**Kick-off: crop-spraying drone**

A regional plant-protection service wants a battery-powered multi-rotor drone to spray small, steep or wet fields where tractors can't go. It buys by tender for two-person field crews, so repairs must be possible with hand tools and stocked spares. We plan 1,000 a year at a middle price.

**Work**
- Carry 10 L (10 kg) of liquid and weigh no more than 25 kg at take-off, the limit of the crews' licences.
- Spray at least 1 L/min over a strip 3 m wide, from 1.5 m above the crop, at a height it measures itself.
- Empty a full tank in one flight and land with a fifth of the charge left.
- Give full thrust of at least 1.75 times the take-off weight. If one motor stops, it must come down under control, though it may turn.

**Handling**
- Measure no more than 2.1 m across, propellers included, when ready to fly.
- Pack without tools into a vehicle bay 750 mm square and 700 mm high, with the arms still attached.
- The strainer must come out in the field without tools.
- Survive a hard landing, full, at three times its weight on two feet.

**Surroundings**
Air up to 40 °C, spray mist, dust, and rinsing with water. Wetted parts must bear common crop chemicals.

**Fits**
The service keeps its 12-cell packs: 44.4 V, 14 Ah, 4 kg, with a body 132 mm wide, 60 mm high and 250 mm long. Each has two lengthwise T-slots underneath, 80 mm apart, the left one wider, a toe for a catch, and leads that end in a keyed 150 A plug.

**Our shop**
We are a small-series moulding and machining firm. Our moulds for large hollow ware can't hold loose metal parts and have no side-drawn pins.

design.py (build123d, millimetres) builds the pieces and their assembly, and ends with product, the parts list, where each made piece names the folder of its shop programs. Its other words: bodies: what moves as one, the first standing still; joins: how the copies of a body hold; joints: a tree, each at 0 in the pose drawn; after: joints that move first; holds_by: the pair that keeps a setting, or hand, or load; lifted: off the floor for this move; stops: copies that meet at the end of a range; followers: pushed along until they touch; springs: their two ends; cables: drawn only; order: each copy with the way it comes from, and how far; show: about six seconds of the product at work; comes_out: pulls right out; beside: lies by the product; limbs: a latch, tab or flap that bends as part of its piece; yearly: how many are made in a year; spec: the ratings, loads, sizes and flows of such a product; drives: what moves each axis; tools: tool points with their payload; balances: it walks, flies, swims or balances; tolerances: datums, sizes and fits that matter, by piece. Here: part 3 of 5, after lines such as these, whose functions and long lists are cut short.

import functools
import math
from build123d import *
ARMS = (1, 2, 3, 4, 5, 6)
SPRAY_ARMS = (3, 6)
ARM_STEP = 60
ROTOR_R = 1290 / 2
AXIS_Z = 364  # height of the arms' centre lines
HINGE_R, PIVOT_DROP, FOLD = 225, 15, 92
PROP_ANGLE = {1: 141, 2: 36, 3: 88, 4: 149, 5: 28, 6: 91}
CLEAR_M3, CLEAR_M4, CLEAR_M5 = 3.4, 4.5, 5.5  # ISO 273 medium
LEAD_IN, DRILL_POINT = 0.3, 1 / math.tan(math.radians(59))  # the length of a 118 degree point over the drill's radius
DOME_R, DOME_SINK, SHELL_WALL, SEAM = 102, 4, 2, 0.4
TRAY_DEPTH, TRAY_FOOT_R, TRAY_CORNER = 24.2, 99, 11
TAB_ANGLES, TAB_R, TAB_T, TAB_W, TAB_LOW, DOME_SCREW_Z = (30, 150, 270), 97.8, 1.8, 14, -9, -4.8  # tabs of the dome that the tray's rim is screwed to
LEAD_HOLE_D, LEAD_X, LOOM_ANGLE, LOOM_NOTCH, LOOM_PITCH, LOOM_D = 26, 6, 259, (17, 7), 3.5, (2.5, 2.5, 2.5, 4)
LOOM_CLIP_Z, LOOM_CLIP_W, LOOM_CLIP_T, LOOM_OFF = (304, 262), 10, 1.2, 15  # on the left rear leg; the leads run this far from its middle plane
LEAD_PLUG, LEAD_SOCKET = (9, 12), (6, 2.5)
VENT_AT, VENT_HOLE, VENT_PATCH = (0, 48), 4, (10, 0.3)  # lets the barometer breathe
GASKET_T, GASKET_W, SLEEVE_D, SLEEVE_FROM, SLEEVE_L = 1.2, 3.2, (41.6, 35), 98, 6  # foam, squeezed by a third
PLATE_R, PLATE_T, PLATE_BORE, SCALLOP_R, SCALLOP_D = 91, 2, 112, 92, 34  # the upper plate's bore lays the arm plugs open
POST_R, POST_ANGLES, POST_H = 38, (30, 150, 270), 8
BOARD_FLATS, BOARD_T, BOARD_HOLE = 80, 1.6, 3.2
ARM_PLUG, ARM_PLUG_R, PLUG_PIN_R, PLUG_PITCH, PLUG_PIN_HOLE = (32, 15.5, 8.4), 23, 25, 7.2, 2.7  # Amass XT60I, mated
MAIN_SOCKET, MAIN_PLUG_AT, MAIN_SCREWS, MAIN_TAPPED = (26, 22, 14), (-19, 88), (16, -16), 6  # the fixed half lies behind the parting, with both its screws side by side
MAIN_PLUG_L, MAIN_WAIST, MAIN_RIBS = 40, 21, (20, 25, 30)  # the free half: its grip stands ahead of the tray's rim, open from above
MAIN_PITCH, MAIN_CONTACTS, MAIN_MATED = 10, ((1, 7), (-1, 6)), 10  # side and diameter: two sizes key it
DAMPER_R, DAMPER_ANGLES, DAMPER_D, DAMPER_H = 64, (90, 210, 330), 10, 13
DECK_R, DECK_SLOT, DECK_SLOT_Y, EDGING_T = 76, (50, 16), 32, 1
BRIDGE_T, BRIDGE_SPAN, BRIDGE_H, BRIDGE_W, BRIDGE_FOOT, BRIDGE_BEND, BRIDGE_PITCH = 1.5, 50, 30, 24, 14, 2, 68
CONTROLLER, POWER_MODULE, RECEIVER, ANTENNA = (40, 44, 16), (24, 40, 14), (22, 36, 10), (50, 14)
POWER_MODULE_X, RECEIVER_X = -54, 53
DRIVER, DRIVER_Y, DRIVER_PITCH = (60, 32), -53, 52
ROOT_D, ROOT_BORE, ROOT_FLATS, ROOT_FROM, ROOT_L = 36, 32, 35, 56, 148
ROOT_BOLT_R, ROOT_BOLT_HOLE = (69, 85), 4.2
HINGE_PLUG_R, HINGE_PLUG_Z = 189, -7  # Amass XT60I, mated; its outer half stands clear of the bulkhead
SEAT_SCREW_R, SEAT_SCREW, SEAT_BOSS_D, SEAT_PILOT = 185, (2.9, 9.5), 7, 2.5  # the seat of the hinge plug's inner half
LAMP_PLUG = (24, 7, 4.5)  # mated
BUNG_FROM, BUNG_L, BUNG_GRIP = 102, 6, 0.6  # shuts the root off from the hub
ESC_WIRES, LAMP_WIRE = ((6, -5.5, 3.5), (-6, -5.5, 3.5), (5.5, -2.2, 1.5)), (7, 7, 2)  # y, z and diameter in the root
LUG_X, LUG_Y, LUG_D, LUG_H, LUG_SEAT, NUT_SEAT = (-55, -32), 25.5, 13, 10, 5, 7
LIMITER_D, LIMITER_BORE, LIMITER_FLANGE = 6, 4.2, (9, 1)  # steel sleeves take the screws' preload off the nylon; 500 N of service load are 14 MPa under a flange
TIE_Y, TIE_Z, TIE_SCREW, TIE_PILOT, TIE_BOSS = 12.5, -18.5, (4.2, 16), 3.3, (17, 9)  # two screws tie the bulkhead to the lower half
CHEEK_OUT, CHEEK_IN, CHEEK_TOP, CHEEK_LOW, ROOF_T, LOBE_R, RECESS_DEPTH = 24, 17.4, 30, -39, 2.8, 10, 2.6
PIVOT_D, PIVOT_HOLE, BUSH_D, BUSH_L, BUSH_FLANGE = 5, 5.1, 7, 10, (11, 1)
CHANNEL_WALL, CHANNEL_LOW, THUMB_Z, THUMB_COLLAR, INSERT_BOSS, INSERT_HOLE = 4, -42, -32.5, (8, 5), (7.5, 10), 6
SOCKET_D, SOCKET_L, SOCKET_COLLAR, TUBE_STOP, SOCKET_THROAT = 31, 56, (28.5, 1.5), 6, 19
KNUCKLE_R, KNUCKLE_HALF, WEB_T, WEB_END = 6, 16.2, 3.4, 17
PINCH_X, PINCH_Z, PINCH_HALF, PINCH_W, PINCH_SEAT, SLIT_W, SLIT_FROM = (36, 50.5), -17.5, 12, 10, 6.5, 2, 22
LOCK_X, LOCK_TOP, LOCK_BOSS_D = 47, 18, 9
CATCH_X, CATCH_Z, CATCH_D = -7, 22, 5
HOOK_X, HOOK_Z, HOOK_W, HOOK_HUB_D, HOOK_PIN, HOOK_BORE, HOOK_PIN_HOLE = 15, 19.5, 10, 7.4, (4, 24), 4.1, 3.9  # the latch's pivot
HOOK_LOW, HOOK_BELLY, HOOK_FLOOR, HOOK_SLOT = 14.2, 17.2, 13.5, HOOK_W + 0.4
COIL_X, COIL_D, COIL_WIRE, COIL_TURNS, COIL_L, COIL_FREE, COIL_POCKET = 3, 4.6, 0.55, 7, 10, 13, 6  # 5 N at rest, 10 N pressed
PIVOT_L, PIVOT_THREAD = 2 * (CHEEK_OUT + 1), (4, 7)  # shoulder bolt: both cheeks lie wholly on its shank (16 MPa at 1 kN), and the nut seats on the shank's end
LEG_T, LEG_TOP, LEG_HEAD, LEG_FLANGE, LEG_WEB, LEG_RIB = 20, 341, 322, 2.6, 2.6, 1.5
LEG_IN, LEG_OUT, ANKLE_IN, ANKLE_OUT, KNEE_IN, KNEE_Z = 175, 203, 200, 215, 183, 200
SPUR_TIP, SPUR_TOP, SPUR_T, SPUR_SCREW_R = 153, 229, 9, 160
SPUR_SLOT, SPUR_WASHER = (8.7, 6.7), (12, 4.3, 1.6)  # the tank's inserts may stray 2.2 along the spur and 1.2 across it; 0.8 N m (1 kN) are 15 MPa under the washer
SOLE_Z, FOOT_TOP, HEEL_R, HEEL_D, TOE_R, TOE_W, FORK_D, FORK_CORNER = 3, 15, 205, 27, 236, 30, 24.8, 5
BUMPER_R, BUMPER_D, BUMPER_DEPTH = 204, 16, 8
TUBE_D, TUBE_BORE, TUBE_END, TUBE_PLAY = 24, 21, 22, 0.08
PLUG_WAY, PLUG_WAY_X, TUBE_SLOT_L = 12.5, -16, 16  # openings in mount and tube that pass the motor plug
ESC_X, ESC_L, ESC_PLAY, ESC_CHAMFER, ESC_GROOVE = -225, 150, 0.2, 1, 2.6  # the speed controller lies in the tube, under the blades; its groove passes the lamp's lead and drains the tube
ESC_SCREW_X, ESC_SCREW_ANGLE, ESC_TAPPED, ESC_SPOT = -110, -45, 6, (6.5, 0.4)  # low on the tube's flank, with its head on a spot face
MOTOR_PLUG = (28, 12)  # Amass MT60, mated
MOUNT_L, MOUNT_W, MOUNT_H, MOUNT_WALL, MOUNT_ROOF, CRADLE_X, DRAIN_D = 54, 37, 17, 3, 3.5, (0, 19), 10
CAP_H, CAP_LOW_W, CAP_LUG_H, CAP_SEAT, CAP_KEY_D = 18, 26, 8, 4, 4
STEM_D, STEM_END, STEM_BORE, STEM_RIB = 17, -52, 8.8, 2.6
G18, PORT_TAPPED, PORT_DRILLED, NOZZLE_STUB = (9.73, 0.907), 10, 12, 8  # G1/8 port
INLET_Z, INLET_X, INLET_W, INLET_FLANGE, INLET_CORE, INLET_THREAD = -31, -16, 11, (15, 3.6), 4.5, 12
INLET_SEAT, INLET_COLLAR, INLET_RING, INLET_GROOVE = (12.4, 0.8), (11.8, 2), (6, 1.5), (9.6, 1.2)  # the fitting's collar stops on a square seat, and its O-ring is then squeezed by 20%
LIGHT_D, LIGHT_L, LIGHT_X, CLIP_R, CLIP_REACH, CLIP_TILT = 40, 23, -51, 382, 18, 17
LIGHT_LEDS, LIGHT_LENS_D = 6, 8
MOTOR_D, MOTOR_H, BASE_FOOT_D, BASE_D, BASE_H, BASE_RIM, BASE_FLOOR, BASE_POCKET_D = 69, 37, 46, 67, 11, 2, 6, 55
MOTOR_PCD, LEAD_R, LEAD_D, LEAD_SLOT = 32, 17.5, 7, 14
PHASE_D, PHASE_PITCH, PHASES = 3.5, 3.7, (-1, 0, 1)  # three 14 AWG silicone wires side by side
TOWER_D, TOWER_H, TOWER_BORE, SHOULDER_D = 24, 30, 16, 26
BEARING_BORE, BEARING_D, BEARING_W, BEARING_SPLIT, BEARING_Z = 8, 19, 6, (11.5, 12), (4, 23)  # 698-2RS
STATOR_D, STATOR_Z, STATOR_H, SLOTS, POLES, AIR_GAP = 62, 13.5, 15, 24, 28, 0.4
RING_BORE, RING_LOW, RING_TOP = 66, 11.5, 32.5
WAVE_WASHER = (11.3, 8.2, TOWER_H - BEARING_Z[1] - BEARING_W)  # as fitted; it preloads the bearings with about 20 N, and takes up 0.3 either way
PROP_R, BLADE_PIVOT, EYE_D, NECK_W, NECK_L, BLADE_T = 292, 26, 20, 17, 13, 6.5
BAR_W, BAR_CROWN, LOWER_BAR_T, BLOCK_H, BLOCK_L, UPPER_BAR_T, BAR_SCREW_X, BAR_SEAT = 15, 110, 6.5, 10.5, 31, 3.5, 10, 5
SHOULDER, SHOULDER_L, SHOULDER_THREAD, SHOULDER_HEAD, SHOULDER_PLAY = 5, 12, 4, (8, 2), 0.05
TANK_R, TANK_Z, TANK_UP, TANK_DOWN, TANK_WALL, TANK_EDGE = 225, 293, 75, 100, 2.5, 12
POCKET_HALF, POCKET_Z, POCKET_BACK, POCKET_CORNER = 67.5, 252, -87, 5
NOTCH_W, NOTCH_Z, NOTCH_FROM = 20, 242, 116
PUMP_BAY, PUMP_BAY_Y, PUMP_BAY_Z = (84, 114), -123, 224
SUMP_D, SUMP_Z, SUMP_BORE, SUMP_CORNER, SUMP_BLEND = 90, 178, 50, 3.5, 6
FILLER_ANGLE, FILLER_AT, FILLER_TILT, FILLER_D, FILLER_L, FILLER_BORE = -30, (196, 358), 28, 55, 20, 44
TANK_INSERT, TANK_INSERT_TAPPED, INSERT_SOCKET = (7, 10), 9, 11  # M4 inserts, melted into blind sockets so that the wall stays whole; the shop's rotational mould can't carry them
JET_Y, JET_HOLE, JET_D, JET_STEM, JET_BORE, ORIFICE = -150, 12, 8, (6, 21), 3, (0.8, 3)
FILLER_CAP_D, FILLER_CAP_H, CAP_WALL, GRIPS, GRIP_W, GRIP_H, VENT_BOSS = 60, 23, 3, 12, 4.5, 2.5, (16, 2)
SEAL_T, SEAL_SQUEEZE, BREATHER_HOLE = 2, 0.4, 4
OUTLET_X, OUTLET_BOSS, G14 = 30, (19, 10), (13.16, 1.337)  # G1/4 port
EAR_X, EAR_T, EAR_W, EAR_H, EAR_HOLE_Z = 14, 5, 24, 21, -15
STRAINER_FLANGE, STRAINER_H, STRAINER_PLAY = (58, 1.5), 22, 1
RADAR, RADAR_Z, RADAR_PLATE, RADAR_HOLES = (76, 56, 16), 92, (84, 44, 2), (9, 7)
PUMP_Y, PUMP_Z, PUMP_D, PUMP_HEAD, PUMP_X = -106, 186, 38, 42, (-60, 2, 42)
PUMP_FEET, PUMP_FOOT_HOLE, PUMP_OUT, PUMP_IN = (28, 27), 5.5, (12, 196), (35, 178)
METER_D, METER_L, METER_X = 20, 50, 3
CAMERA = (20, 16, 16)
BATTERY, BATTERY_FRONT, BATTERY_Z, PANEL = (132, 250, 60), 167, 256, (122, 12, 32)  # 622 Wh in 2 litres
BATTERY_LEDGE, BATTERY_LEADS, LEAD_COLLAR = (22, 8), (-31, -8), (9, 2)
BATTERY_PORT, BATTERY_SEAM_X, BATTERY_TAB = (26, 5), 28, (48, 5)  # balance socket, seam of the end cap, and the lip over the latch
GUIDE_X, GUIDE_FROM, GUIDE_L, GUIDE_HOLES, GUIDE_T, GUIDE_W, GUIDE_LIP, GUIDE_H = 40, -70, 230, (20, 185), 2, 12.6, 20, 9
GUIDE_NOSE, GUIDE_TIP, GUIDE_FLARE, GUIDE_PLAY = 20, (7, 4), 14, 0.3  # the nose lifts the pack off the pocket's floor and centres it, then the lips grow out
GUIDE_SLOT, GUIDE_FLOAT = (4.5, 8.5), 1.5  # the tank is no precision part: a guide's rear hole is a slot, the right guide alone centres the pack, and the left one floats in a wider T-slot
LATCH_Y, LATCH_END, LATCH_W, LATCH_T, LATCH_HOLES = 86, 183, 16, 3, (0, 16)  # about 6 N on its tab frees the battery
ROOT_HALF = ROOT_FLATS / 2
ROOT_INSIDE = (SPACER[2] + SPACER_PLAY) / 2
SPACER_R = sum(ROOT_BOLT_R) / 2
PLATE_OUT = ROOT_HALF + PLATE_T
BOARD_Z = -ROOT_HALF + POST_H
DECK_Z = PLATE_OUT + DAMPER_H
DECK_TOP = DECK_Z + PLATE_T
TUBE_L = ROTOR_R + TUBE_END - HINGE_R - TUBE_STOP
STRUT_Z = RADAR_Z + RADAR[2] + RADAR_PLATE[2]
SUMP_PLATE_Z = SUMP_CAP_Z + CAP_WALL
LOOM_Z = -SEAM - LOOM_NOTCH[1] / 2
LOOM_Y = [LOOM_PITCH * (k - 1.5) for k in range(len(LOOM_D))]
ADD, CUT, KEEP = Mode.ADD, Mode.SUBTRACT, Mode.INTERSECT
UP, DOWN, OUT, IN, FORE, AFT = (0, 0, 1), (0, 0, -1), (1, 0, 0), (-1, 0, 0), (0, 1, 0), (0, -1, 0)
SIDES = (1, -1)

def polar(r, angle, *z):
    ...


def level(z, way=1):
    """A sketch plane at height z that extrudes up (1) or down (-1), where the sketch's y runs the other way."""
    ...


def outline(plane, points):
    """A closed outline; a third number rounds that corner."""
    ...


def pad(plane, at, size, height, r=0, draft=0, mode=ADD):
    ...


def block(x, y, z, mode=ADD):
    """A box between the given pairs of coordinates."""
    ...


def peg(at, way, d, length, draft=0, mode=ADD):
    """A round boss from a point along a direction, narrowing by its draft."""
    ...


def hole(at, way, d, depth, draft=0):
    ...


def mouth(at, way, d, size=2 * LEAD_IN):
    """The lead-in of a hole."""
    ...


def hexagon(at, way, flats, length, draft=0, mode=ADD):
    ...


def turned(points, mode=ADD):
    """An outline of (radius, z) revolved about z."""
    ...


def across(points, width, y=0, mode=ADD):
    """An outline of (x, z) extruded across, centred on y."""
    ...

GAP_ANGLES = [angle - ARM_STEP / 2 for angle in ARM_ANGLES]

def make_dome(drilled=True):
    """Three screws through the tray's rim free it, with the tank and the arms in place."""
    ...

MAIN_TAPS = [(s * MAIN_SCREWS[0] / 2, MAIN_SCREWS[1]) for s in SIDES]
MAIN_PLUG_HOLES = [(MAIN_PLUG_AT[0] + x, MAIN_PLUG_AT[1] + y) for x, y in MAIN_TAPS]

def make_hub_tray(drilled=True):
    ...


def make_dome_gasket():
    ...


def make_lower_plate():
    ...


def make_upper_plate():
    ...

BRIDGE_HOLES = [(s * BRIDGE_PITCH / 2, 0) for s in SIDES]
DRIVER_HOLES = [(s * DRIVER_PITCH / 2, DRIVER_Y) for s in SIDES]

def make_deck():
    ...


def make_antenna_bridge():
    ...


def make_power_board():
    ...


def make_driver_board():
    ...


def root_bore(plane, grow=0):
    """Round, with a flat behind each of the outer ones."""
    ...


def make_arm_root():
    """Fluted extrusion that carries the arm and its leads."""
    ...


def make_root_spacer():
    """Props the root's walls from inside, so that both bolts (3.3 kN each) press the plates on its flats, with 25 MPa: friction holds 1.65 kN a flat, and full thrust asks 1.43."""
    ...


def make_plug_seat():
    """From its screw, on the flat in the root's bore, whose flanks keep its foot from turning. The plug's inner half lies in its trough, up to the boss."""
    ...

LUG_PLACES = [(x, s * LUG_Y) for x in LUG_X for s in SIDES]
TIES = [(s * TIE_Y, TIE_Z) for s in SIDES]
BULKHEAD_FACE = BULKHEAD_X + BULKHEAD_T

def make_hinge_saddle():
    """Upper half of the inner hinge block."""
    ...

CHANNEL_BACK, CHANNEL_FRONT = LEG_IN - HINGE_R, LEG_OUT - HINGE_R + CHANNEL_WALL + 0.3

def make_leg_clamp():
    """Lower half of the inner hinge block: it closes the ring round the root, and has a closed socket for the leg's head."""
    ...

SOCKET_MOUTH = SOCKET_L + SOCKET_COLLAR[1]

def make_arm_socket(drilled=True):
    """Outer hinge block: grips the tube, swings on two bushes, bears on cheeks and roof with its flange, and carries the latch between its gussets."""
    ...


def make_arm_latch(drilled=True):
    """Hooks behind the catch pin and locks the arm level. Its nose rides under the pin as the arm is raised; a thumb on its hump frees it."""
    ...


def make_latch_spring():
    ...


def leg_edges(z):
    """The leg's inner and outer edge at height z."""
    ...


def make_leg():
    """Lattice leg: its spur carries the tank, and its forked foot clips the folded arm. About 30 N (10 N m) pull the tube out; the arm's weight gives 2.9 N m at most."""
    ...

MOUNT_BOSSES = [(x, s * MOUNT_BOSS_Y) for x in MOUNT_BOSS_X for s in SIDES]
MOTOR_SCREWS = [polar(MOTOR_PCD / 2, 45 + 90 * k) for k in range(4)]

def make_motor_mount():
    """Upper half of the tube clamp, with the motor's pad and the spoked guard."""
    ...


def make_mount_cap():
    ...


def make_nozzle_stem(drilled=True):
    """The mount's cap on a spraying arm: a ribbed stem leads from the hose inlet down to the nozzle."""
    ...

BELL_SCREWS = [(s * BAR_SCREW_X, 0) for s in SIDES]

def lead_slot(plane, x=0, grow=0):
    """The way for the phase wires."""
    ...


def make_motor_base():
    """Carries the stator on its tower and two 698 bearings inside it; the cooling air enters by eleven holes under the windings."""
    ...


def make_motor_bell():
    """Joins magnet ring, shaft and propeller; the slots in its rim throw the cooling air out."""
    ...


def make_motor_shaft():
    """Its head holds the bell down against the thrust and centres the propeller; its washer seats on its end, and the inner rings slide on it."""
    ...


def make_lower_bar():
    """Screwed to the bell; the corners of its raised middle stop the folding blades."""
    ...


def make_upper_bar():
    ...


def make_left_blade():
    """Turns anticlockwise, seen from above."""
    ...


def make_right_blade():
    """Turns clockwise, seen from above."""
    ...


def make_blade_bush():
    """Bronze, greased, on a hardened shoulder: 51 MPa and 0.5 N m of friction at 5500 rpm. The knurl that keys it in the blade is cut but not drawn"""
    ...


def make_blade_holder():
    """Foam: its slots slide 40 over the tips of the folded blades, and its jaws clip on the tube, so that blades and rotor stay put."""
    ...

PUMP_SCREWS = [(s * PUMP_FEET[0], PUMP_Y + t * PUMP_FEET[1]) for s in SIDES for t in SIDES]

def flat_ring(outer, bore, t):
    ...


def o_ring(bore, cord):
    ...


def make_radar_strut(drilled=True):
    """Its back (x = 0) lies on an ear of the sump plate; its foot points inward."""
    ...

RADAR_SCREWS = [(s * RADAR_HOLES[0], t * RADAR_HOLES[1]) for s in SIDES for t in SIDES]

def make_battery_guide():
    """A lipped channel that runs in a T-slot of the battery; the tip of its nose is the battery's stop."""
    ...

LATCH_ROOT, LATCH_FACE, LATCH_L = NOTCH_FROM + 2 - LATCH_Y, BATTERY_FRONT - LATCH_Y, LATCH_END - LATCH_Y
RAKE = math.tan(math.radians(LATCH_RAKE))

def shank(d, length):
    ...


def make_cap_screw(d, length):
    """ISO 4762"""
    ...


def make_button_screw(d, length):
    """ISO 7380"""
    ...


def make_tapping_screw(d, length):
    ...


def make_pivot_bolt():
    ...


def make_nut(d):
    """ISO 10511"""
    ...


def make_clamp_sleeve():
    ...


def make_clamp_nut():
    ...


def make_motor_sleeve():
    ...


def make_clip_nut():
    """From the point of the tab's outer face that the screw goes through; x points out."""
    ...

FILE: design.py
def make_shoulder_screw():
    head_d, head_h = SHOULDER_HEAD
    with BuildPart() as screw:
        peg((0, 0, 0), UP, head_d, head_h)
        peg((0, 0, 0), DOWN, SHOULDER - SHOULDER_PLAY, SHOULDER_L)
        peg((0, 0, 0), DOWN, 4, SHOULDER_L + SHOULDER_THREAD)
        hexagon((0, 0, head_h), DOWN, 3, head_h, mode=CUT)
    return screw.part


THUMB_L = 35


def make_thumb_screw():
    """Its collar passes the socket's front wall and bears on the leg."""
    r, neck = THUMB_COLLAR[0] / 2, THUMB_COLLAR[1]
    with BuildPart() as screw:
        turned([(0, neck + 9), (2, neck + 9), (5.5, neck + 2), (5.5, neck), (r, neck), (r, 0), *shank(5, THUMB_L)])
        across([(-4, neck + 1), (4, neck + 1), (7.5, neck + 6, 3), (7, neck + 12, 3), (-7, neck + 12, 3), (-7.5, neck + 6, 3)], 3)
    return screw.part


def make_pin(d, length):
    """ISO 2338 and ISO 8740; the three grooves of the latter raise ridges that bite in the cheeks."""
    with BuildPart() as pin:
        peg((0, 0, 0), UP, d, length)
        chamfer(pin.edges().filter_by(GeomType.CIRCLE), d / 10)
    return pin.part


def make_pivot_bush():
    with BuildPart() as bush:
        peg((0, 0, 0), UP, *BUSH_FLANGE)
        peg((0, 0, 0), DOWN, BUSH_D + 0.04, BUSH_L - BUSH_FLANGE[1])
        chamfer(bush.edges().sort_by(Axis.Z)[0], LEAD_IN)
        hole((0, 0, BUSH_FLANGE[1]), DOWN, PIVOT_D + 0.06, BUSH_L)
    return bush.part


def make_insert():
    with BuildPart() as insert:
        peg((0, 0, 0), DOWN, 6, 6)
        hole((0, 0, 0), DOWN, 5, 6)
    return insert.part


def make_tank_insert():
    """Its knurls, 0.4 larger than the socket, are left out"""
    with BuildPart() as insert:
        peg((0, 0, 0), DOWN, *TANK_INSERT)
        hole((0, 0, 0), DOWN, 4, TANK_INSERT_TAPPED)
    return insert.part


def make_post():
    with BuildPart() as post:
        hexagon((0, 0, 0), UP, 5.5, POST_H)
        hole((0, 0, 0), UP, 3, POST_H)
    return post.part


def make_damper():
    with BuildPart() as damper:
        r = DAMPER_D / 2
        turned([(0, 0), (r, 0), (r, 3), (r - 1, DAMPER_H / 2), (r, DAMPER_H - 3), (r, DAMPER_H), (0, DAMPER_H)])
        hole((0, 0, 0), UP, 3, 5)
        hole((0, 0, DAMPER_H), DOWN, 3, 5)
    return damper.part


def make_bumper():
    with BuildPart() as bumper:
        turned([(0, 0), (BUMPER_D / 2 + 1, 0, 2), (BUMPER_D / 2 + 1, SOLE_Z), (BUMPER_D / 2 + 0.3, SOLE_Z), (BUMPER_D / 2 + 0.3, SOLE_Z + BUMPER_DEPTH - 1), (0, SOLE_Z + BUMPER_DEPTH - 1)])
    return bumper.part


def grommet(hole_d, wall, bores):
    """For a wall from z = 0 to wall; bores: (x, diameter)."""
    r = hole_d / 2 + 0.1
    with BuildPart() as part:
        turned([(0, -2), (r + 2, -2), (r + 2, 0), (r, 0), (r, wall), (r + 0.8, wall), (r, wall + 2), (0, wall + 2)])
        for x, d in bores:
            hole((x, 0, -2), UP, d, wall + 4)
    return part.part


def make_loom_grommet():
    """Straddles the tray's rim in its notch; from the hub's axis, along x."""
    (w, h), inner = LOOM_NOTCH, DOME_R - SHELL_WALL
    with BuildPart() as part:
        block((inner - 2.4, DOME_R + 1), (-w / 2, w / 2), (-SEAM, -SEAM - h - 0.1))
        for faces in ((inner - 2.4, inner - 1.2), (DOME_R, DOME_R + 1)):
            block(faces, (-w / 2 - 1, w / 2 + 1), (-SEAM, -SEAM - h - 1))
        for y, d in zip(LOOM_Y, LOOM_D):
            hole((inner - 3, y, LOOM_Z), OUT, d, 8)
    return part.part


def make_root_bung(*wires):
    with BuildPart() as bung:
        extrude(root_bore(Plane.YZ, BUNG_GRIP), BUNG_L)
        for y, z, d in wires:
            hole((0, y, z), OUT, d, BUNG_L)
    return bung.part


def make_motor_grommet():
    with BuildPart() as bush:
        extrude(lead_slot(level(0), grow=0.15), BASE_FLOOR)
        extrude(lead_slot(level(BASE_FLOOR), grow=0.8), 1)
        for k in PHASES:
            hole((0, k * PHASE_PITCH, 0), UP, PHASE_D, BASE_FLOOR + 1)
    return bush.part


def make_deck_edging():
    """Rubber channel round a slot of the deck, from the deck's underside."""
    with BuildPart() as edging:
        for z, height, grow in ((-EDGING_T, EDGING_T, 1), (0, PLATE_T, 0.1), (PLATE_T, EDGING_T, 1)):
            with BuildSketch(level(z)):
                SlotOverall(*[size + 2 * grow for size in DECK_SLOT])
                SlotOverall(*[size - 2 * EDGING_T for size in DECK_SLOT], mode=CUT)
            extrude(amount=height)
    return edging.part


def make_loom_clip():
    """From the edge of the leg's outer face that it is stuck on: the pad, and a flat loop beside the leg."""
    t, width, inner, y = LOOM_CLIP_T, LOOM_NOTCH[0], max(LOOM_D) + 0.4, LOOM_OFF - LEG_T / 2
    with BuildPart() as clip:
        block((0, t), (1 - LEG_T / 2, y - inner / 2), (-LOOM_CLIP_W / 2, LOOM_CLIP_W / 2))
        pad(level(-LOOM_CLIP_W / 2), (0, y), (width + 2 * t, inner + 2 * t), LOOM_CLIP_W, 2)
        pad(level(-LOOM_CLIP_W / 2), (0, y), (width, inner), LOOM_CLIP_W, 1, mode=CUT)
    return clip.part


def make_lead_plug():
    """From the face of its socket."""
    with BuildPart() as plug:
        peg((0, 0, 0), UP, *LEAD_PLUG)
        chamfer(plug.edges().sort_by(Axis.Z)[-1], 2)
        peg((0, 0, 0), DOWN, *LEAD_SOCKET)
    return plug.part


def lead_socket(at, way):
    hole(at, -Vector(way), *LEAD_SOCKET)


def make_breather():
    """Snap-in duckbill valve, from the top of the cap: it lets air into the tank and no liquid out."""
    r = BREATHER_HOLE / 2
    with BuildPart() as valve:
        turned([(0.8, 0.6), (r + 0.8, 0.6), (r + 0.8, 0), (r + 0.15, 0), (r + 0.15, -CAP_WALL), (r + 1.5, -CAP_WALL), (r + 1.5, -CAP_WALL - 1), (r, -CAP_WALL - 1), (1, -10), (0, -10), (0, -9), (0.8, -4)])
    return valve.part


def make_vent_patch():
    with BuildPart() as patch:
        peg((0, 0, 0), UP, *VENT_PATCH)
    return patch.part


# ---------------------------------------------------------------- bought units

LAMP_LEAD_X = LIGHT_X - 13
ESC_D, ESC_SCREW_WAY = TUBE_BORE - ESC_PLAY, Vector(0, *polar(1, ESC_SCREW_ANGLE))
ESC_SEAT, ESC_TAP = ESC_SCREW_WAY * (TUBE_D / 2 - ESC_SPOT[1]), Vector(ESC_SCREW_X - ESC_X, 0, 0) + ESC_SCREW_WAY * ESC_D / 2


def make_arm_tube():
    """Roll-wrapped carbon, supplied cut, chamfered and drilled, with the end for the socket ground."""
    rotor, ground = TUBE_L - TUBE_END, SOCKET_MOUTH - TUBE_STOP
    with BuildPart() as tube:
        peg((0, 0, 0), OUT, TUBE_D - TUBE_PLAY, ground)
        peg((ground, 0, 0), OUT, TUBE_D, TUBE_L - ground)
        chamfer([tube.edges().sort_by(Axis.X)[end] for end in (0, -1)], LEAD_IN)
        hole((0, 0, 0), OUT, TUBE_BORE, TUBE_L)
        hole((LOCK_X - TUBE_STOP, 0, 0), UP, 3.1, TUBE_D)
        hole((rotor, 0, 0), DOWN, CAP_KEY_D + 0.1, TUBE_D)
        pad(level(0, -1), (rotor + LAMP_LEAD_X, 0), (8, 4), TUBE_D, 1.9, mode=CUT)
        pad(level(0), (rotor - LEAD_R, 0), (TUBE_SLOT_L, PLUG_WAY), TUBE_D, 4, mode=CUT)
        with Locations((rotor + ESC_SCREW_X, 0, 0)):
            hole((0, 0, 0), ESC_SCREW_WAY, CLEAR_M3, TUBE_D)
            hole(ESC_SEAT, ESC_SCREW_WAY, ESC_SPOT[0], TUBE_D)
    return tube.part


def make_stator():
    """24 teeth of 0.35 mm laminations, wound and varnished."""
    with BuildPart() as stator:
        with BuildSketch(level(STATOR_Z)):
            Circle(STATOR_D / 2)
            with PolarLocations(STATOR_D / 2 - 6, SLOTS, 180 / SLOTS):
                Rectangle(14, 1.4, mode=CUT)
            Circle(TOWER_D / 2 + 0.02, mode=CUT)
        extrude(amount=STATOR_H)
        with PolarLocations(STATOR_D / 2 - 7.5, SLOTS), Locations((0, 0, STATOR_Z + STATOR_H / 2)):
            Box(10, 3.2, STATOR_H + 4)
    return stator.part


def make_magnet_ring():
    """Steel ring with 28 bonded magnets."""
    with BuildPart() as ring:
        with BuildSketch(level(STATOR_Z)):
            Circle(RING_BORE / 2 + 0.5)
            Circle(STATOR_D / 2 + AIR_GAP, mode=CUT)
            with PolarLocations(RING_BORE / 2, POLES):
                Rectangle(6, 1.2, mode=CUT)
        extrude(amount=STATOR_H)
        turned([(RING_BORE / 2, RING_LOW), (MOTOR_D / 2, RING_LOW), (MOTOR_D / 2, RING_TOP), (RING_BORE / 2, RING_TOP)])
    return ring.part


def make_speed_controller():
    """Board and capacitors potted in a round case, which gives its heat through paste and the tube's wall to the downwash. With its screw out it slides, until its plug stands in the tube's slot."""
    with BuildPart() as unit:
        peg((0, 0, 0), OUT, ESC_D, ESC_L)
        chamfer(unit.edges().filter_by(GeomType.CIRCLE), ESC_CHAMFER)
        block((0, ESC_L), (-ESC_GROOVE / 2, ESC_GROOVE / 2), (-ESC_D / 2, ESC_GROOVE - ESC_D / 2), CUT)
        hole(ESC_TAP, -ESC_SCREW_WAY, 3, ESC_TAPPED)
    return unit.part


def make_motor_plug():
    length, h = MOTOR_PLUG
    with BuildPart() as plug:
        extrude(outline(Plane.YZ, [(*polar(h * 0.75, 30 + 120 * k), 3) for k in range(3)]), length)
    return plug.part


def make_lamp_plug():
    with BuildPart() as plug:
        pad(Plane.YZ, (0, LAMP_PLUG[2] / 2), LAMP_PLUG[1:], LAMP_PLUG[0], 1)
    return plug.part


def case(size, r=3, sockets=()):
    """A cased module standing on z = 0; sockets: (x, side of y, width)."""
    with BuildPart() as unit:
        pad(level(0), (0, 0), size[:2], size[2], r)
        chamfer(unit.edges().group_by(Axis.Z)[-1], 1)
        for x, side, width in sockets:
            block((x - width / 2, x + width / 2), (side * (size[1] / 2 - 1), side * size[1] / 2), (size[2] / 2 - 2.2, size[2] / 2 + 2.2), CUT)
    return unit.part


def make_antenna():
    with BuildPart() as puck:
        turned([(0, 0), (ANTENNA[0] / 2, 0), (ANTENNA[0] / 2, ANTENNA[1], 5), (0, ANTENNA[1])])
    return puck.part


def make_arm_plug():
    """On the power board and in the hinge. Both halves as one piece, like the motor plugs"""
    with BuildPart() as plug:
        length, w, h = ARM_PLUG
        extrude(outline(Plane.YZ, [(-w / 2, 0), (w / 2 - 2.5, 0), (w / 2, 2.5), (w / 2, h - 2.5), (w / 2 - 2.5, h), (-w / 2, h)]), length)
    return plug.part


def make_main_socket():
    """The aircraft's half of the main connector, from the top of its parting face."""
    w, length, h = MAIN_SOCKET
    with BuildPart() as socket:
        pad(Plane.XZ, (0, -h / 2), (w, h), length, 2)
        for x, y in MAIN_TAPS:
            hole((x, y, 0), DOWN, 3, MAIN_TAPPED)
        for side, d in MAIN_CONTACTS:
            peg((side * MAIN_PITCH / 2, 0, -h / 2), FORE, d + 0.04, MAIN_MATED)
        chamfer(socket.edges().group_by(Axis.Y)[-1], 2 * LEAD_IN)
    return socket.part


def make_main_plug():
    """The battery's half, with a ribbed waist for finger and thumb. Its live contacts lie sunk in it, and grip the pins with about 30 N."""
    w, _, h = MAIN_SOCKET
    half = [(w / 2, 0), (w / 2, 12), (MAIN_WAIST / 2, 16), (MAIN_WAIST / 2, MAIN_PLUG_L - 6), (w / 2, MAIN_PLUG_L - 3), (w / 2, MAIN_PLUG_L, 1)]
    with BuildPart() as plug:
        extrude(outline(level(-h), half + [(-x, *rest) for x, *rest in reversed(half)]), h)
        for y in MAIN_RIBS:
            pad(level(-h), (0, y), (MAIN_WAIST + 2, 2), h, 0.8)
        for side, d in MAIN_CONTACTS:
            hole((side * MAIN_PITCH / 2, 0, -h / 2), FORE, d, MAIN_MATED + 1)
            mouth((side * MAIN_PITCH / 2, 0, -h / 2), FORE, d)
    return plug.part


def make_ring_light():
    with BuildPart() as light:
        revolve(outline(Plane.XY, [(0, TUBE_D / 2 + 0.05), (0, LIGHT_D / 2 - 3), (2, LIGHT_D / 2 - 3), (3, LIGHT_D / 2, 2.5), (LIGHT_L - 3, LIGHT_D / 2, 2.5), (LIGHT_L - 2, LIGHT_D / 2 - 3),
                                   (LIGHT_L, LIGHT_D / 2 - 3), (LIGHT_L, TUBE_D / 2 + 0.05)]), Axis.X)
        for k in range(LIGHT_LEDS):
            angle = 360 * k / LIGHT_LEDS
            peg((LIGHT_L / 2, *polar(LIGHT_D / 2 - 1, angle)), (0, *polar(1, angle)), LIGHT_LENS_D, 1.6, 30)
    return light.part


def make_hose_clip():
    with BuildPart() as clip:
        peg((-4, 0, 0), OUT, TUBE_D + 4, 8)
        peg((-4, 0, -CLIP_REACH), OUT, 12, 8)
        hole((-4, 0, 0), OUT, TUBE_D, 8)
        hole((-4, 0, -CLIP_REACH), OUT, 8.6, 8)
    return clip.part


def make_nozzle():
    """Fan tip, filter and anti-drip valve in a winged cap, with a G1/8 stub."""
    with BuildPart() as nozzle:
        turned([(0, 0), (11.5, 0), (11.5, -12), (9.5, -14), (9.5, -21), (6, -25), (0, -25)])
        across([(-13.5, 0), (13.5, 0), (13.5, -10), (10, -14), (-10, -14), (-13.5, -10)], 4)
        extrude(outline(Plane.YZ, [(-12.5, 0), (12.5, 0), (12.5, -12), (10, -21), (-10, -21), (-12.5, -12)]), 1.5, both=True)
        peg((0, 0, 0), UP, G18[0], NOZZLE_STUB)
        hole((0, 0, NOZZLE_STUB), DOWN, 6, NOZZLE_STUB + 18)
        hole((0, 0, 0), DOWN, 1.2, 25)
        block((-10, 10), (-0.6, 0.6), (-23, -25), CUT)
    return nozzle.part

def make_inlet_fitting():
    """The groove in its collar holds the O-ring."""
    with BuildPart() as fitting:
        peg((0, 0, 0), UP, *INLET_COLLAR)
        hole((0, 0, 0), UP, *INLET_GROOVE)
        peg((0, 0, INLET_GROOVE[1]), DOWN, 6, INLET_GROOVE[1] + INLET_THREAD)
        hexagon((0, 0, INLET_COLLAR[1]), UP, 12, 7 - INLET_COLLAR[1])
        peg((0, 0, 7), UP, 12, 11)
        hole((0, 0, 18), DOWN, 3.5, 18 + INLET_THREAD)
        hole((0, 0, 18), DOWN, 8, 10)
    return fitting.part


def make_strainer():
    """Stainless mesh on a moulded cage that is pushed into the sump; its feet, over the sump plate, keep it there"""
    with BuildPart() as basket:
        r, (flange, t) = SUMP_BORE / 2 + 0.02, STRAINER_FLANGE
        turned([(r - 1.5, -t), (flange / 2, -t), (flange / 2, 0), (r, 0), (r, TANK_WALL), (r - 3, STRAINER_H), (0, STRAINER_H), (0, STRAINER_H - 1), (r - 4, STRAINER_H - 1), (r - 1.5, TANK_WALL)])
        with PolarLocations(r - 2, 8), Locations((0, 0, STRAINER_H / 2 + 1)):
            Box(8, 1, STRAINER_H - 8, mode=CUT)
        with PolarLocations(r + 1, 6, 30):
            peg((0, 0, -t), DOWN, 3, SUMP_Z - SUMP_PLATE_Z - CAP_WALL - STRAINER_PLAY - t)
    return basket.part


ELBOW_THREAD, ELBOW_DROP, ELBOW_WAY, ELBOW_REACH = 6, 19, Vector(0.5, 0.8, -0.33).normalized(), 26
BEND_AT, BEND_WAY = ELBOW_WAY * (ELBOW_REACH + 15), Vector(0.5, -0.62, 0.6).normalized()


def make_outlet_elbow():
    """Swivel push-in elbow, G1/4 to 10 mm."""
    with BuildPart() as elbow:
        peg((0, 0, 0), UP, G14[0], ELBOW_THREAD)
        hexagon((0, 0, 0), DOWN, 17, 6)
        peg((0, 0, -6), DOWN, 16, ELBOW_DROP - 6)
        with Locations((0, 0, -ELBOW_DROP)):
            Sphere(9.5)
        peg((0, 0, -ELBOW_DROP), ELBOW_WAY, 18, ELBOW_REACH)
        hole((0, 0, ELBOW_THREAD), DOWN, 8, ELBOW_THREAD + ELBOW_DROP + 4)
        hole((0, 0, -ELBOW_DROP), ELBOW_WAY, 10, ELBOW_REACH)
    return elbow.part


def make_stem_elbow():
    """Plug-in elbow, 10 mm; its origin is the middle of the outlet elbow."""
    with BuildPart() as elbow:
        peg(BEND_AT, -ELBOW_WAY, 10, 27)
        with Locations(BEND_AT):
            Sphere(9)
        peg(BEND_AT, BEND_WAY, 16, 18)
        hole(BEND_AT, -ELBOW_WAY, 7, 27)
        hole(BEND_AT, BEND_WAY, 10, 18)
    return elbow.part


PUMP_FOOT_Z, PUMP_FOOT_T = PUMP_BAY_Z - PUMP_Z, 4
PUMP_PORT = JET_Y - PUMP_Y + METER_D / 2 + 2
PUMP_SOCKET, METER_SOCKET = ((PUMP_X[0], -8, -8), IN), ((-11, 0, -METER_D / 2), DOWN)  # where the leads plug in, and from which side
RADAR_SOCKET, CAMERA_SOCKET = ((0, -RADAR[1] / 2, RADAR[2] / 2), AFT), ((3, -LEG_T / 2 - 0.5, 4 - CAMERA[2]), FORE)
INLET_AT, INLET_WAY, INLET_L = Vector(PUMP_IN[0], PUMP_HEAD / 2 - 3, PUMP_IN[1] - PUMP_Z), Vector(polar(1, 60, 0)), 14


def make_pump():
    """Diaphragm pump: brushed motor, three-chamber head with a push-in inlet, and a foot on rubber mounts."""
    back, neck, front = PUMP_X
    half = PUMP_HEAD / 2
    with BuildPart() as pump:
        peg((back, 0, 0), OUT, PUMP_D, neck - back)
        pad(Plane.YZ.offset(neck), (0, 0), (PUMP_HEAD, PUMP_HEAD), front - neck, 9)
        block((-20, 20), (-12, 12), (PUMP_D / 2 - 6, PUMP_FOOT_Z - 1))
        pad(level(PUMP_FOOT_Z, -1), (0, 0), (2 * PUMP_FEET[0] + 12, 2 * PUMP_FEET[1] + 12), PUMP_FOOT_T, 6)
        peg((PUMP_OUT[0], 1 - half, PUMP_OUT[1] - PUMP_Z), AFT, 8, -PUMP_PORT - half + 9)
        peg(INLET_AT, INLET_WAY, 13, INLET_L)
        for y, z in [polar(half - 3, 45 + 90 * k) for k in range(4)]:
            peg((front, y, z), OUT, 5, 2)
        hole((back + 3, 0, 0), OUT, PUMP_D - 10, neck - back - 6)
        hole((back, 0, 0), OUT, 5, neck - back + 12)
        for x, y in PUMP_SCREWS:
            hole((x, y - PUMP_Y, PUMP_FOOT_Z), DOWN, PUMP_FOOT_HOLE, PUMP_FOOT_T)
        lead_socket(*PUMP_SOCKET)
    return pump.part


def make_pump_armature():
    back, neck, _ = PUMP_X
    with BuildPart() as armature:
        peg((back + 0.5, 0, 0), OUT, 4.94, neck - back + 11)
        peg((back + 3.1, 0, 0), OUT, PUMP_D - 11, neck - back - 6.2)
    return armature.part


def make_flow_meter():
    """Manifold with a turbine meter. The agitator's port is fed from the inlet, ahead of the turbine; all the rest goes through the turbine to a tee with two push-in outlets."""
    inlet, turbine, tee_y = PUMP_OUT[0], PUMP_OUT[0] + 3, -3
    with BuildPart() as meter:
        peg((METER_X - METER_L / 2, 0, 0), OUT, METER_D - 5, METER_L)
        peg((METER_X - METER_L / 2 + 4, 0, 0), OUT, METER_D, METER_L - 8)
        peg((turbine, 0, 0), DOWN, 18, METER_D / 2 + 3)
        peg((inlet, 0, 0), FORE, 13, METER_D / 2 + 2)
        peg((0, 0, 0), UP, 12, METER_D / 2 + 6)
        peg((METER_SOCKET[0][0], 0, 0), DOWN, LEAD_PLUG[0], METER_D / 2)
        hole((inlet, 4, 0), FORE, 8, METER_D)
        hole((inlet, 1, 0), FORE, 6, 3)
        hole((inlet, 2.5, 1), (-inlet, -2.5, 5), 2.5, inlet + 1)
        hole((0, 0, 5), UP, JET_STEM[0], METER_D)
        hole((inlet, 3, 0), DOWN, 3.5, 7)
        hole((turbine, 0, -6), DOWN, 14, 5)
        hole((turbine + 1, tee_y, -7), UP, 3.5, 7)
        hole((METER_X - METER_L / 2 + 8, tee_y, 0), OUT, 3.6, METER_L - 16)
        for side in SIDES:
            hole((METER_X + side * METER_L / 2, 0, 0), (-side, 0, 0), 8, 9)
        lead_socket(*METER_SOCKET)
    return meter.part


def make_radar():
    with BuildPart() as radar:
        pad(level(0), (0, 0), RADAR[:2], RADAR[2], 7)
        chamfer(radar.edges().group_by(Axis.Z)[0], 1.5)
        for x, y in RADAR_SCREWS:
            hole((x, y, RADAR[2]), DOWN, 3, 7)
        lead_socket(*RADAR_SOCKET)
    return radar.part


def make_camera():
    """Hangs by its tab under the screw of a leg's spur and looks ahead."""
    w, depth, h = CAMERA
    with BuildPart() as camera:
        pad(level(0, -1), (0, 4), (9.6, LEG_T), 1.5, 2)
        block((-w / 2 + 8, w / 2 + 8), (-LEG_T / 2 - 0.5, -LEG_T / 2 - 0.5 - depth), (0, -h))
        block((-2, 4.8), (0, -LEG_T / 2 - 1), (0, -1.5))
        peg((8, -LEG_T / 2 - depth, -h / 2), AFT, 10, 4)
        hole((0, 0, 0), DOWN, CLEAR_M4, 1.5)
        lead_socket(*CAMERA_SOCKET)
    return camera.part


def make_battery():
    """From the middle of its front lower edge: cased cells, a grip with button and charge lights, a ledge for the leads, two flared T-slots, and a toe for the latch."""
    (w, length, h), (ledge, drop) = BATTERY, BATTERY_LEDGE
    face, roof = Plane.XZ.offset(-PANEL[1]), POCKET_Z + GUIDE_H - BATTERY_Z
    front, lip = GUIDE_FROM + GUIDE_L - BATTERY_FRONT, roof - GUIDE_T - 0.4
    with BuildPart() as battery:
        pad(Plane.XZ, (0, h / 2), (w, h), length, 3)
        pad(face, (0, PANEL[2] / 2 + 8), (PANEL[0], PANEL[2]), PANEL[1], 7, -5)
        pad(face, (0, PANEL[2] / 2 + 7), (PANEL[0] - 18, PANEL[2] - 12), 0.8, 3, mode=CUT)
        peg((31, PANEL[1] - 1, PANEL[2] / 2 + 7), FORE, 9, 1.5)
        for x in (18, 11, 4, -3, -16, -23, -30):
            pad(face, (x, PANEL[2] / 2 + 7), (1.6, 6), 1.6, mode=CUT)
        block((-w / 2, w / 2), (0, -ledge), (h - drop, h), CUT)
        pad(face.offset(PANEL[1] + ledge), (0, h - drop / 2), BATTERY_PORT, 2, 1, mode=CUT)
        block((BATTERY_SEAM_X, BATTERY_SEAM_X + 0.8), (0, -0.6), (PANEL[2] + 10, h), CUT)
        block((-BATTERY_TAB[0] / 2, BATTERY_TAB[0] / 2), (0, BATTERY_TAB[1]), (6, 8))
        for side, play in zip(SIDES, (GUIDE_PLAY, GUIDE_PLAY + GUIDE_FLOAT)):
            peg((BATTERY_LEADS[0] + side * MAIN_PITCH / 2, BATTERY_LEADS[1], h - drop), UP, *LEAD_COLLAR)
            block((side * (w / 2 - 12), side * (w / 2 - 4)), (-length + 8, -ledge), (h, h + 4))
            x, web, wide = side * GUIDE_X, GUIDE_W / 2 + play, GUIDE_LIP / 2 + play
            block((x - web, x + web), (-length, front), (0, roof), CUT)
            block((x - wide, x + wide), (-length, front), (lip, roof), CUT)
            extrude(outline(Plane.YZ.offset(x), [(-length, 0.8), (GUIDE_FLARE - length, lip), (-length, lip)]), wide, both=True, mode=CUT)
            extrude(outline(level(0), [(x - web - 2, -length), (x + web + 2, -length), (x + web, GUIDE_FLARE - length), (x - web, GUIDE_FLARE - length)]), lip, mode=CUT)
        block((-w / 2, w / 2), (-60, -59), (h - 0.6, h), CUT)
        screws = LATCH_HOLES[1] + 6 - LATCH_FACE
        extrude(outline(Plane.YZ, [(-length, 0), (screws + 8, 0), (screws, 3), (-length, 3)]), 6, both=True, mode=CUT)
        extrude(outline(Plane.YZ, [(0, 0), (0, 6), (-6 * RAKE, 6)]), NOTCH_W / 2, both=True, mode=CUT)
    return battery.part


# ---------------------------------------------------------------- places


def aim(at, way):
    """Puts a piece's origin at a point, its z along a direction."""
    return Plane(at, x_dir=FORE if way[0] else OUT, z_dir=way).location


HUB = Pos(0, 0, AXIS_Z)
SECTOR = {n: Rot(0, 0, ARM_STEP * n) for n in ARMS}
ARM = {n: SECTOR[n] * HUB for n in ARMS}
HINGE = {n: ARM[n] * Pos(HINGE_R, 0, 0) for n in ARMS}
MOUNT = {n: ARM[n] * Pos(ROTOR_R, 0, 0) for n in ARMS}
MOTOR = {n: MOUNT[n] * Pos(0, 0, MOUNT_H) for n in ARMS}
BELL = {n: MOTOR[n] * Rot(0, 0, PROP_ANGLE[n] - ARM_STEP * n) for n in ARMS}
PROP = {n: BELL[n] * Pos(0, 0, MOTOR_H) for n in ARMS}
PIVOTS = {n: [PROP[n] * Rot(0, 0, turn) * Pos(BLADE_PIVOT, 0, 0) for turn in (0, 180)] for n in ARMS}
TAIL_SIDE = {3: 1, 6: -1}  # which way along a spraying arm's y the tail lies
CLIP = {n: ARM[n] * Pos(CLIP_R, 0, 0) * Rot(TAIL_SIDE[n] * (90 - CLIP_TILT), 0, 0) for n in SPRAY_ARMS}
PLAIN_ARMS = [n for n in ARMS if n not in SPRAY_ARMS]
DECK = HUB * Pos(0, 0, DECK_TOP)
MAIN = HUB * Pos(*MAIN_PLUG_AT, -TRAY_DEPTH)
TABS = [HUB * Rot(0, 0, angle) * Pos(0, 0, DOME_SCREW_Z) for angle in TAB_ANGLES]
SUMP = Pos(0, 0, SUMP_PLATE_Z)
ELBOW = SUMP * Pos(OUTLET_X, 0, -OUTLET_BOSS[1])
PUMP = Pos(0, PUMP_Y, PUMP_Z)
METER = Pos(0, JET_Y, PUMP_OUT[1])
STRUTS = [Rot(0, 0, turn) * Pos(EAR_X, 0, STRUT_Z) for turn in (0, 180)]
LATCH = Pos(0, LATCH_Y, POCKET_Z) * Rot(0, 0, 90)
CAP_RIM = FILLER_L + SEAL_T - SEAL_SQUEEZE + CAP_WALL - FILLER_CAP_H
CAMERA_ARM, LOOM_ARM = 3, 4
CAMERA_PLACE = SECTOR[CAMERA_ARM] * Pos(SPUR_SCREW_R, 0, SPUR_TOP - SPUR_T)
SPUR_SEATS = [SECTOR[n] * aim((SPUR_SCREW_R, 0, SPUR_TOP - SPUR_T - 1.5 * (n == CAMERA_ARM)), DOWN) for n in ARMS]
LEAD_PLUGS = [CAMERA_PLACE * aim(*CAMERA_SOCKET), Pos(0, 0, RADAR_Z) * aim(*RADAR_SOCKET), METER * aim(*METER_SOCKET), PUMP * aim(*PUMP_SOCKET)]
LEG_LEAN = math.degrees(math.atan((ANKLE_OUT - LEG_OUT) / (LEG_HEAD - FOOT_TOP)))
LOOM_CLIPS = [SECTOR[LOOM_ARM] * Pos(leg_edges(z)[1], 0, z) * Rot(0, -LEG_LEAN, 0) * Rot(0, 0, 0.6) * Pos(0, LEG_T / 2, 0) for z in LOOM_CLIP_Z]
ESC = {n: MOUNT[n] * Pos(ESC_X, 0, 0) * Pos(ESC_SCREW_WAY * ESC_PLAY / 2) for n in ARMS}  # its screw draws it against the tube's wall
LAMP_PLUG_R, LAMP_PLUG_Z = HINGE_PLUG_R + ARM_PLUG[0] - LAMP_PLUG[0] - 2, HINGE_PLUG_Z + ARM_PLUG[2]

if __name__ == "__main__":
    (arm_root, saddle, leg_clamp, socket, latch_spring, leg, mount, mount_cap, nozzle_stem, base, bell, shaft, lower_bar, upper_bar, left_blade, right_blade, gasket, strut, guide) = (
        make_arm_root(), make_hinge_saddle(), make_leg_clamp(), make_arm_socket(), make_latch_spring(), make_leg(), make_motor_mount(), make_mount_cap(), make_nozzle_stem(), make_motor_base(),
        make_motor_bell(), make_motor_shaft(), make_lower_bar(), make_upper_bar(), make_left_blade(), make_right_blade(), make_dome_gasket(), make_radar_strut(), make_battery_guide())
    (tube, stator, magnet_ring, controller, arm_plug, light, hose_clip, nozzle, fitting, bush, catch_pin, insert, tank_insert, post, damper, bumper, thumb_screw, shoulder_screw) = (
        make_arm_tube(), make_stator(), make_magnet_ring(), make_speed_controller(), make_arm_plug(), make_ring_light(), make_hose_clip(), make_nozzle(), make_inlet_fitting(), make_pivot_bush(),
        make_pin(CATCH_D, 45), make_insert(), make_tank_insert(), make_post(), make_damper(), make_bumper(), make_thumb_screw(), make_shoulder_screw())
    clip_nut, motor_plug, motor_grommet, bung, lamp_bung = make_clip_nut(), make_motor_plug(), make_motor_grommet(), make_root_bung(*ESC_WIRES), make_root_bung(*ESC_WIRES, LAMP_WIRE)
    arm_latch, latch_pin, spacer, plug_seat, blade_bush, lamp_plug, lead_plug, loom_clip, edging = (
        make_arm_latch(), make_pin(*HOOK_PIN), make_root_spacer(), make_plug_seat(), make_blade_bush(), make_lamp_plug(), make_lead_plug(), make_loom_clip(), make_deck_edging())
    pivot_bolt, clamp_sleeve, clamp_nut, motor_sleeve, inlet_seal, holder = make_pivot_bolt(), make_clamp_sleeve(), make_clamp_nut(), make_motor_sleeve(), o_ring(*INLET_RING), make_blade_holder()
    cap_screw, button_screw, tapping_screw, nut, ring = map(functools.cache, (make_cap_screw, make_button_screw, make_tapping_screw, make_nut, flat_ring))
    assembly = Compound(children=[
        HUB * Pos(0, 0, -PLATE_OUT) * make_lower_plate(),  # Lower plate-1
        HUB * Pos(0, 0, ROOT_HALF) * make_upper_plate(),  # Upper plate-1
        HUB * make_hub_tray(),  # Hub tray-1
        HUB * make_dome(),  # Dome-1
        *[HUB * Rot(0, 0, angle) * Pos(0, 0, -SEAM) * gasket for angle in GAP_ANGLES],  # Dome gasket
        *[tab * Pos(TAB_R, 0, 0) * clip_nut for tab in TABS],  # Clip nut
        *[tab * aim((DOME_R, 0, 0), OUT) * button_screw(3, 10) for tab in TABS],  # Dome screw
        HUB * Rot(0, 0, LOOM_ANGLE) * make_loom_grommet(),  # Loom grommet-1
        HUB * Pos(*VENT_AT, SHELL_WALL - TRAY_DEPTH) * make_vent_patch(),  # Vent patch-1
        *[HUB * aim(polar(POST_R, angle, -PLATE_OUT - SHELL_WALL), DOWN) * button_screw(3, 8) for angle in POST_ANGLES],  # Tray screw
        *[HUB * Pos(*polar(POST_R, angle, -ROOT_HALF)) * post for angle in POST_ANGLES],  # Post
        *[DECK * Pos(x, y, 0) * post for x, y in DRIVER_HOLES],  # Post
        *[HUB * Pos(*polar(POST_R, angle, BOARD_Z + BOARD_T)) * button_screw(3, 5) for angle in POST_ANGLES],  # Board screw
        *[DECK * Pos(x, y, POST_H + BOARD_T) * button_screw(3, 5) for x, y in DRIVER_HOLES],  # Board screw
        *[DECK * aim((x, y, -PLATE_T), DOWN) * button_screw(3, 5) for x, y in DRIVER_HOLES],  # Board screw
        HUB * Pos(0, 0, BOARD_Z) * make_power_board(),  # Power board-1
        *[ARM[n] * Pos(ARM_PLUG_R, 0, BOARD_Z + BOARD_T) * arm_plug for n in ARMS],  # Arm plug
        MAIN * make_main_socket(),  # Main socket-1
        MAIN * make_main_plug(),  # Main plug-1
        *[HUB * Pos(x, y, SHELL_WALL - TRAY_DEPTH) * button_screw(3, 6) for x, y in MAIN_PLUG_HOLES],  # Plug screw
        HUB * Pos(0, 0, -TRAY_DEPTH) * grommet(LEAD_HOLE_D, SHELL_WALL, [(s * LEAD_X, 6) for s in SIDES]),  # Lead grommet-1
        *[HUB * Pos(*polar(DAMPER_R, angle, PLATE_OUT)) * damper for angle in DAMPER_ANGLES],  # Damper
        *[HUB * aim(polar(DAMPER_R, angle, z), way) * button_screw(3, 6) for z, way in ((ROOT_HALF, DOWN), (DECK_TOP, UP)) for angle in DAMPER_ANGLES],  # Damper screw
        HUB * Pos(0, 0, DECK_Z) * make_deck(),  # Deck-1
        *[HUB * Pos(0, s * DECK_SLOT_Y, DECK_Z) * edging for s in SIDES],  # Deck edging
        DECK * case(CONTROLLER, 4, [(x, side, 7) for x in (-12, -4, 4, 12) for side in SIDES]),  # Flight controller-1
        DECK * Pos(POWER_MODULE_X, 0, 0) * case(POWER_MODULE, 3, [(0, side, 14) for side in SIDES]),  # Power module-1
        DECK * Pos(RECEIVER_X, 0, 0) * case(RECEIVER, 3, [(0, 1, 8)]),  # Radio receiver-1
        DECK * make_antenna_bridge(),  # Antenna bridge-1
        *[DECK * Pos(x, y, BRIDGE_T) * button_screw(3, 10) for x, y in BRIDGE_HOLES],  # Bridge screw
        *[DECK * aim((x, y, -PLATE_T), DOWN) * nut(3) for x, y in BRIDGE_HOLES],  # Bridge nut
        DECK * Pos(0, 0, BRIDGE_H) * make_antenna(),  # Satellite receiver-1
        DECK * Pos(0, DRIVER_Y, POST_H) * make_driver_board(),  # Driver board-1
        *[ARM[n] * Pos(ROOT_FROM, 0, 0) * arm_root for n in ARMS],  # Arm root
        *[ARM[n] * Pos(SEAT_SCREW_R, 0, -ROOT_INSIDE) * plug_seat for n in ARMS],  # Plug seat
        *[ARM[n] * aim((SEAT_SCREW_R, 0, -ROOT_HALF), DOWN) * tapping_screw(*SEAT_SCREW) for n in ARMS],  # Seat screw
        *[ARM[n] * Pos(HINGE_PLUG_R, 0, HINGE_PLUG_Z) * arm_plug for n in ARMS],  # Hinge plug
        *[ARM[n] * Pos(LAMP_PLUG_R, 0, LAMP_PLUG_Z) * lamp_plug for n in SPRAY_ARMS],  # Lamp plug
        *[ARM[n] * Pos(BUNG_FROM, 0, 0) * bung for n in PLAIN_ARMS],  # Root bung
        *[ARM[n] * Pos(BUNG_FROM, 0, 0) * lamp_bung for n in SPRAY_ARMS],  # Lamp bung
        *[ARM[n] * aim((SLEEVE_FROM, 0, 0), OUT) * ring(*SLEEVE_D, SLEEVE_L) for n in ARMS],  # Root sleeve

        *[ARM[n] * Pos(SPACER_R, 0, -ROOT_INSIDE) * spacer for n in ARMS],  # Root spacer
        *[ARM[n] * aim((r, 0, -PLATE_OUT), DOWN) * button_screw(4, 45) for n in ARMS for r in ROOT_BOLT_R],  # Root bolt
        *[ARM[n] * Pos(r, 0, PLATE_OUT) * nut(4) for n in ARMS for r in ROOT_BOLT_R],  # Root nut
        *[HINGE[n] * saddle for n in ARMS],  # Hinge saddle
        *[HINGE[n] * leg_clamp for n in ARMS],  # Leg clamp
        *[HINGE[n] * Pos(x, y, LUG_SEAT) * clamp_sleeve for n in ARMS for x, y in LUG_PLACES],  # Clamp sleeve
        *[HINGE[n] * Pos(x, y, LUG_SEAT + LIMITER_FLANGE[1]) * cap_screw(4, 16) for n in ARMS for x, y in LUG_PLACES],  # Clamp screw
        *[HINGE[n] * aim((x, y, -NUT_SEAT), DOWN) * clamp_nut for n in ARMS for x, y in LUG_PLACES],  # Clamp nut
        *[HINGE[n] * aim((BULKHEAD_FACE, y, z), OUT) * tapping_screw(*TIE_SCREW) for n in ARMS for y, z in TIES],  # Tie screw
        *[HINGE[n] * aim((CATCH_X, -22.5, CATCH_Z), FORE) * catch_pin for n in ARMS],  # Catch pin
        *[HINGE[n] * aim((0, CHEEK_OUT + 1, -PIVOT_DROP), FORE) * pivot_bolt for n in ARMS],  # Pivot bolt
        *[HINGE[n] * aim((0, s * CHEEK_OUT, -PIVOT_DROP), (0, s, 0)) * ring(10, 5.3, 1) for n in ARMS for s in SIDES],  # Pivot washer
        *[HINGE[n] * aim((0, -CHEEK_OUT - 1, -PIVOT_DROP), AFT) * nut(PIVOT_THREAD[0]) for n in ARMS],  # Pivot nut
        *[HINGE[n] * aim((CHANNEL_BACK - INSERT_BOSS[0] + 1, 0, THUMB_Z), IN) * insert for n in ARMS],  # Leg insert
        *[HINGE[n] * aim((LEG_OUT - HINGE_R, 0, THUMB_Z), OUT) * thumb_screw for n in ARMS],  # Thumb screw
        *[SECTOR[n] * leg for n in ARMS],  # Leg
        *[SECTOR[n] * Pos(BUMPER_R, 0, 0) * bumper for n in ARMS],  # Foot pad
        *[seat * ring(*SPUR_WASHER) for seat in SPUR_SEATS],  # Spur washer
        *[seat * Pos(0, 0, SPUR_WASHER[2]) * cap_screw(4, 18) for seat in SPUR_SEATS],  # Spur screw
        *[HINGE[n] * socket for n in ARMS],  # Arm socket
        *[HINGE[n] * aim((0, s * KNUCKLE_HALF, -PIVOT_DROP), (0, s, 0)) * bush for n in ARMS for s in SIDES],  # Pivot bush
        *[HINGE[n] * arm_latch for n in ARMS],  # Arm latch
        *[HINGE[n] * aim((HOOK_X, -HOOK_PIN[1] / 2, HOOK_Z), FORE) * latch_pin for n in ARMS],  # Latch pin
        *[HINGE[n] * Pos(COIL_X, 0, HOOK_FLOOR) * latch_spring for n in ARMS],  # Latch spring
        *[HINGE[n] * aim((x, -PINCH_SEAT, PINCH_Z), AFT) * cap_screw(3, 18) for n in ARMS for x in PINCH_X],  # Pinch screw
        *[HINGE[n] * aim((x, PINCH_SEAT, PINCH_Z), FORE) * nut(3) for n in ARMS for x in PINCH_X],  # Pinch nut
        *[HINGE[n] * Pos(LOCK_X, 0, LOCK_TOP) * cap_screw(3, 8) for n in ARMS],  # Lock screw
        *[HINGE[n] * Pos(TUBE_STOP, 0, 0) * tube for n in ARMS],  # Arm tube
        *[ESC[n] * controller for n in ARMS],  # Speed controller
        *[MOUNT[n] * Pos(ESC_SCREW_X, 0, 0) * aim(ESC_SEAT, tuple(ESC_SCREW_WAY)) * button_screw(3, 6) for n in ARMS],  # Controller screw
        *[ESC[n] * Pos(ESC_L, 0, 0) * motor_plug for n in ARMS],  # Motor plug
        *[MOUNT[n] * mount for n in ARMS],  # Motor mount
        *[MOUNT[n] * mount_cap for n in PLAIN_ARMS],  # Mount cap
        *[MOUNT[n] * nozzle_stem for n in SPRAY_ARMS],  # Nozzle stem
        *[MOUNT[n] * aim((x, y, -CAP_SEAT), DOWN) * tapping_screw(2.9, 13) for n in ARMS for x, y in MOUNT_BOSSES],  # Mount screw
        *[MOUNT[n] * Pos(0, 0, STEM_END) * nozzle for n in SPRAY_ARMS],  # Nozzle
        *[MOUNT[n] * aim((INLET_X, 0, INLET_Z), IN) * fitting for n in SPRAY_ARMS],  # Inlet fitting
        *[MOUNT[n] * aim((INLET_X - INLET_GROOVE[1] / 2, 0, INLET_Z), IN) * inlet_seal for n in SPRAY_ARMS],  # Inlet seal
        MOUNT[3] * Pos(LIGHT_X, 0, 0) * light,  # Red light-1
        MOUNT[6] * Pos(LIGHT_X, 0, 0) * light,  # Green light-1
        *[CLIP[n] * hose_clip for n in SPRAY_ARMS],  # Hose clip
        *[MOTOR[n] * Pos(x, y, 0) * motor_sleeve for n in ARMS for x, y in MOTOR_SCREWS],  # Motor sleeve
        *[MOTOR[n] * aim((x, y, -MOUNT_ROOF), DOWN) * button_screw(4, 10) for n in ARMS for x, y in MOTOR_SCREWS],  # Motor screw
        *[MOTOR[n] * base for n in ARMS],  # Motor base
        *[MOTOR[n] * Pos(-LEAD_R, 0, 0) * motor_grommet for n in ARMS],  # Motor grommet
        *[MOTOR[n] * stator for n in ARMS],  # Stator
        *[MOTOR[n] * Pos(0, 0, z) * ring(BEARING_D, BEARING_SPLIT[1], BEARING_W) for n in ARMS for z in BEARING_Z],  # Bearing outer ring
        *[MOTOR[n] * Pos(0, 0, z) * ring(BEARING_SPLIT[0], BEARING_BORE, BEARING_W) for n in ARMS for z in BEARING_Z],  # Bearing inner ring
        *[MOTOR[n] * Pos(0, 0, BEARING_Z[1] + BEARING_W) * ring(*WAVE_WASHER) for n in ARMS],  # Bearing spring
        *[BELL[n] * magnet_ring for n in ARMS],  # Magnet ring
        *[BELL[n] * bell for n in ARMS],  # Motor bell
        *[BELL[n] * shaft for n in ARMS],  # Motor shaft
        *[BELL[n] * Pos(0, 0, BEARING_Z[0] - 1) * ring(10, 5.3, 1) for n in ARMS],  # Shaft washer
        *[BELL[n] * aim((0, 0, BEARING_Z[0] - 1), DOWN) * button_screw(5, 8) for n in ARMS],  # Shaft screw
        *[PROP[n] * lower_bar for n in ARMS],  # Lower bar
        *[PROP[n] * Pos(x, y, BAR_SEAT) * cap_screw(3, 10) for n in ARMS for x, y in BELL_SCREWS],  # Bar screw
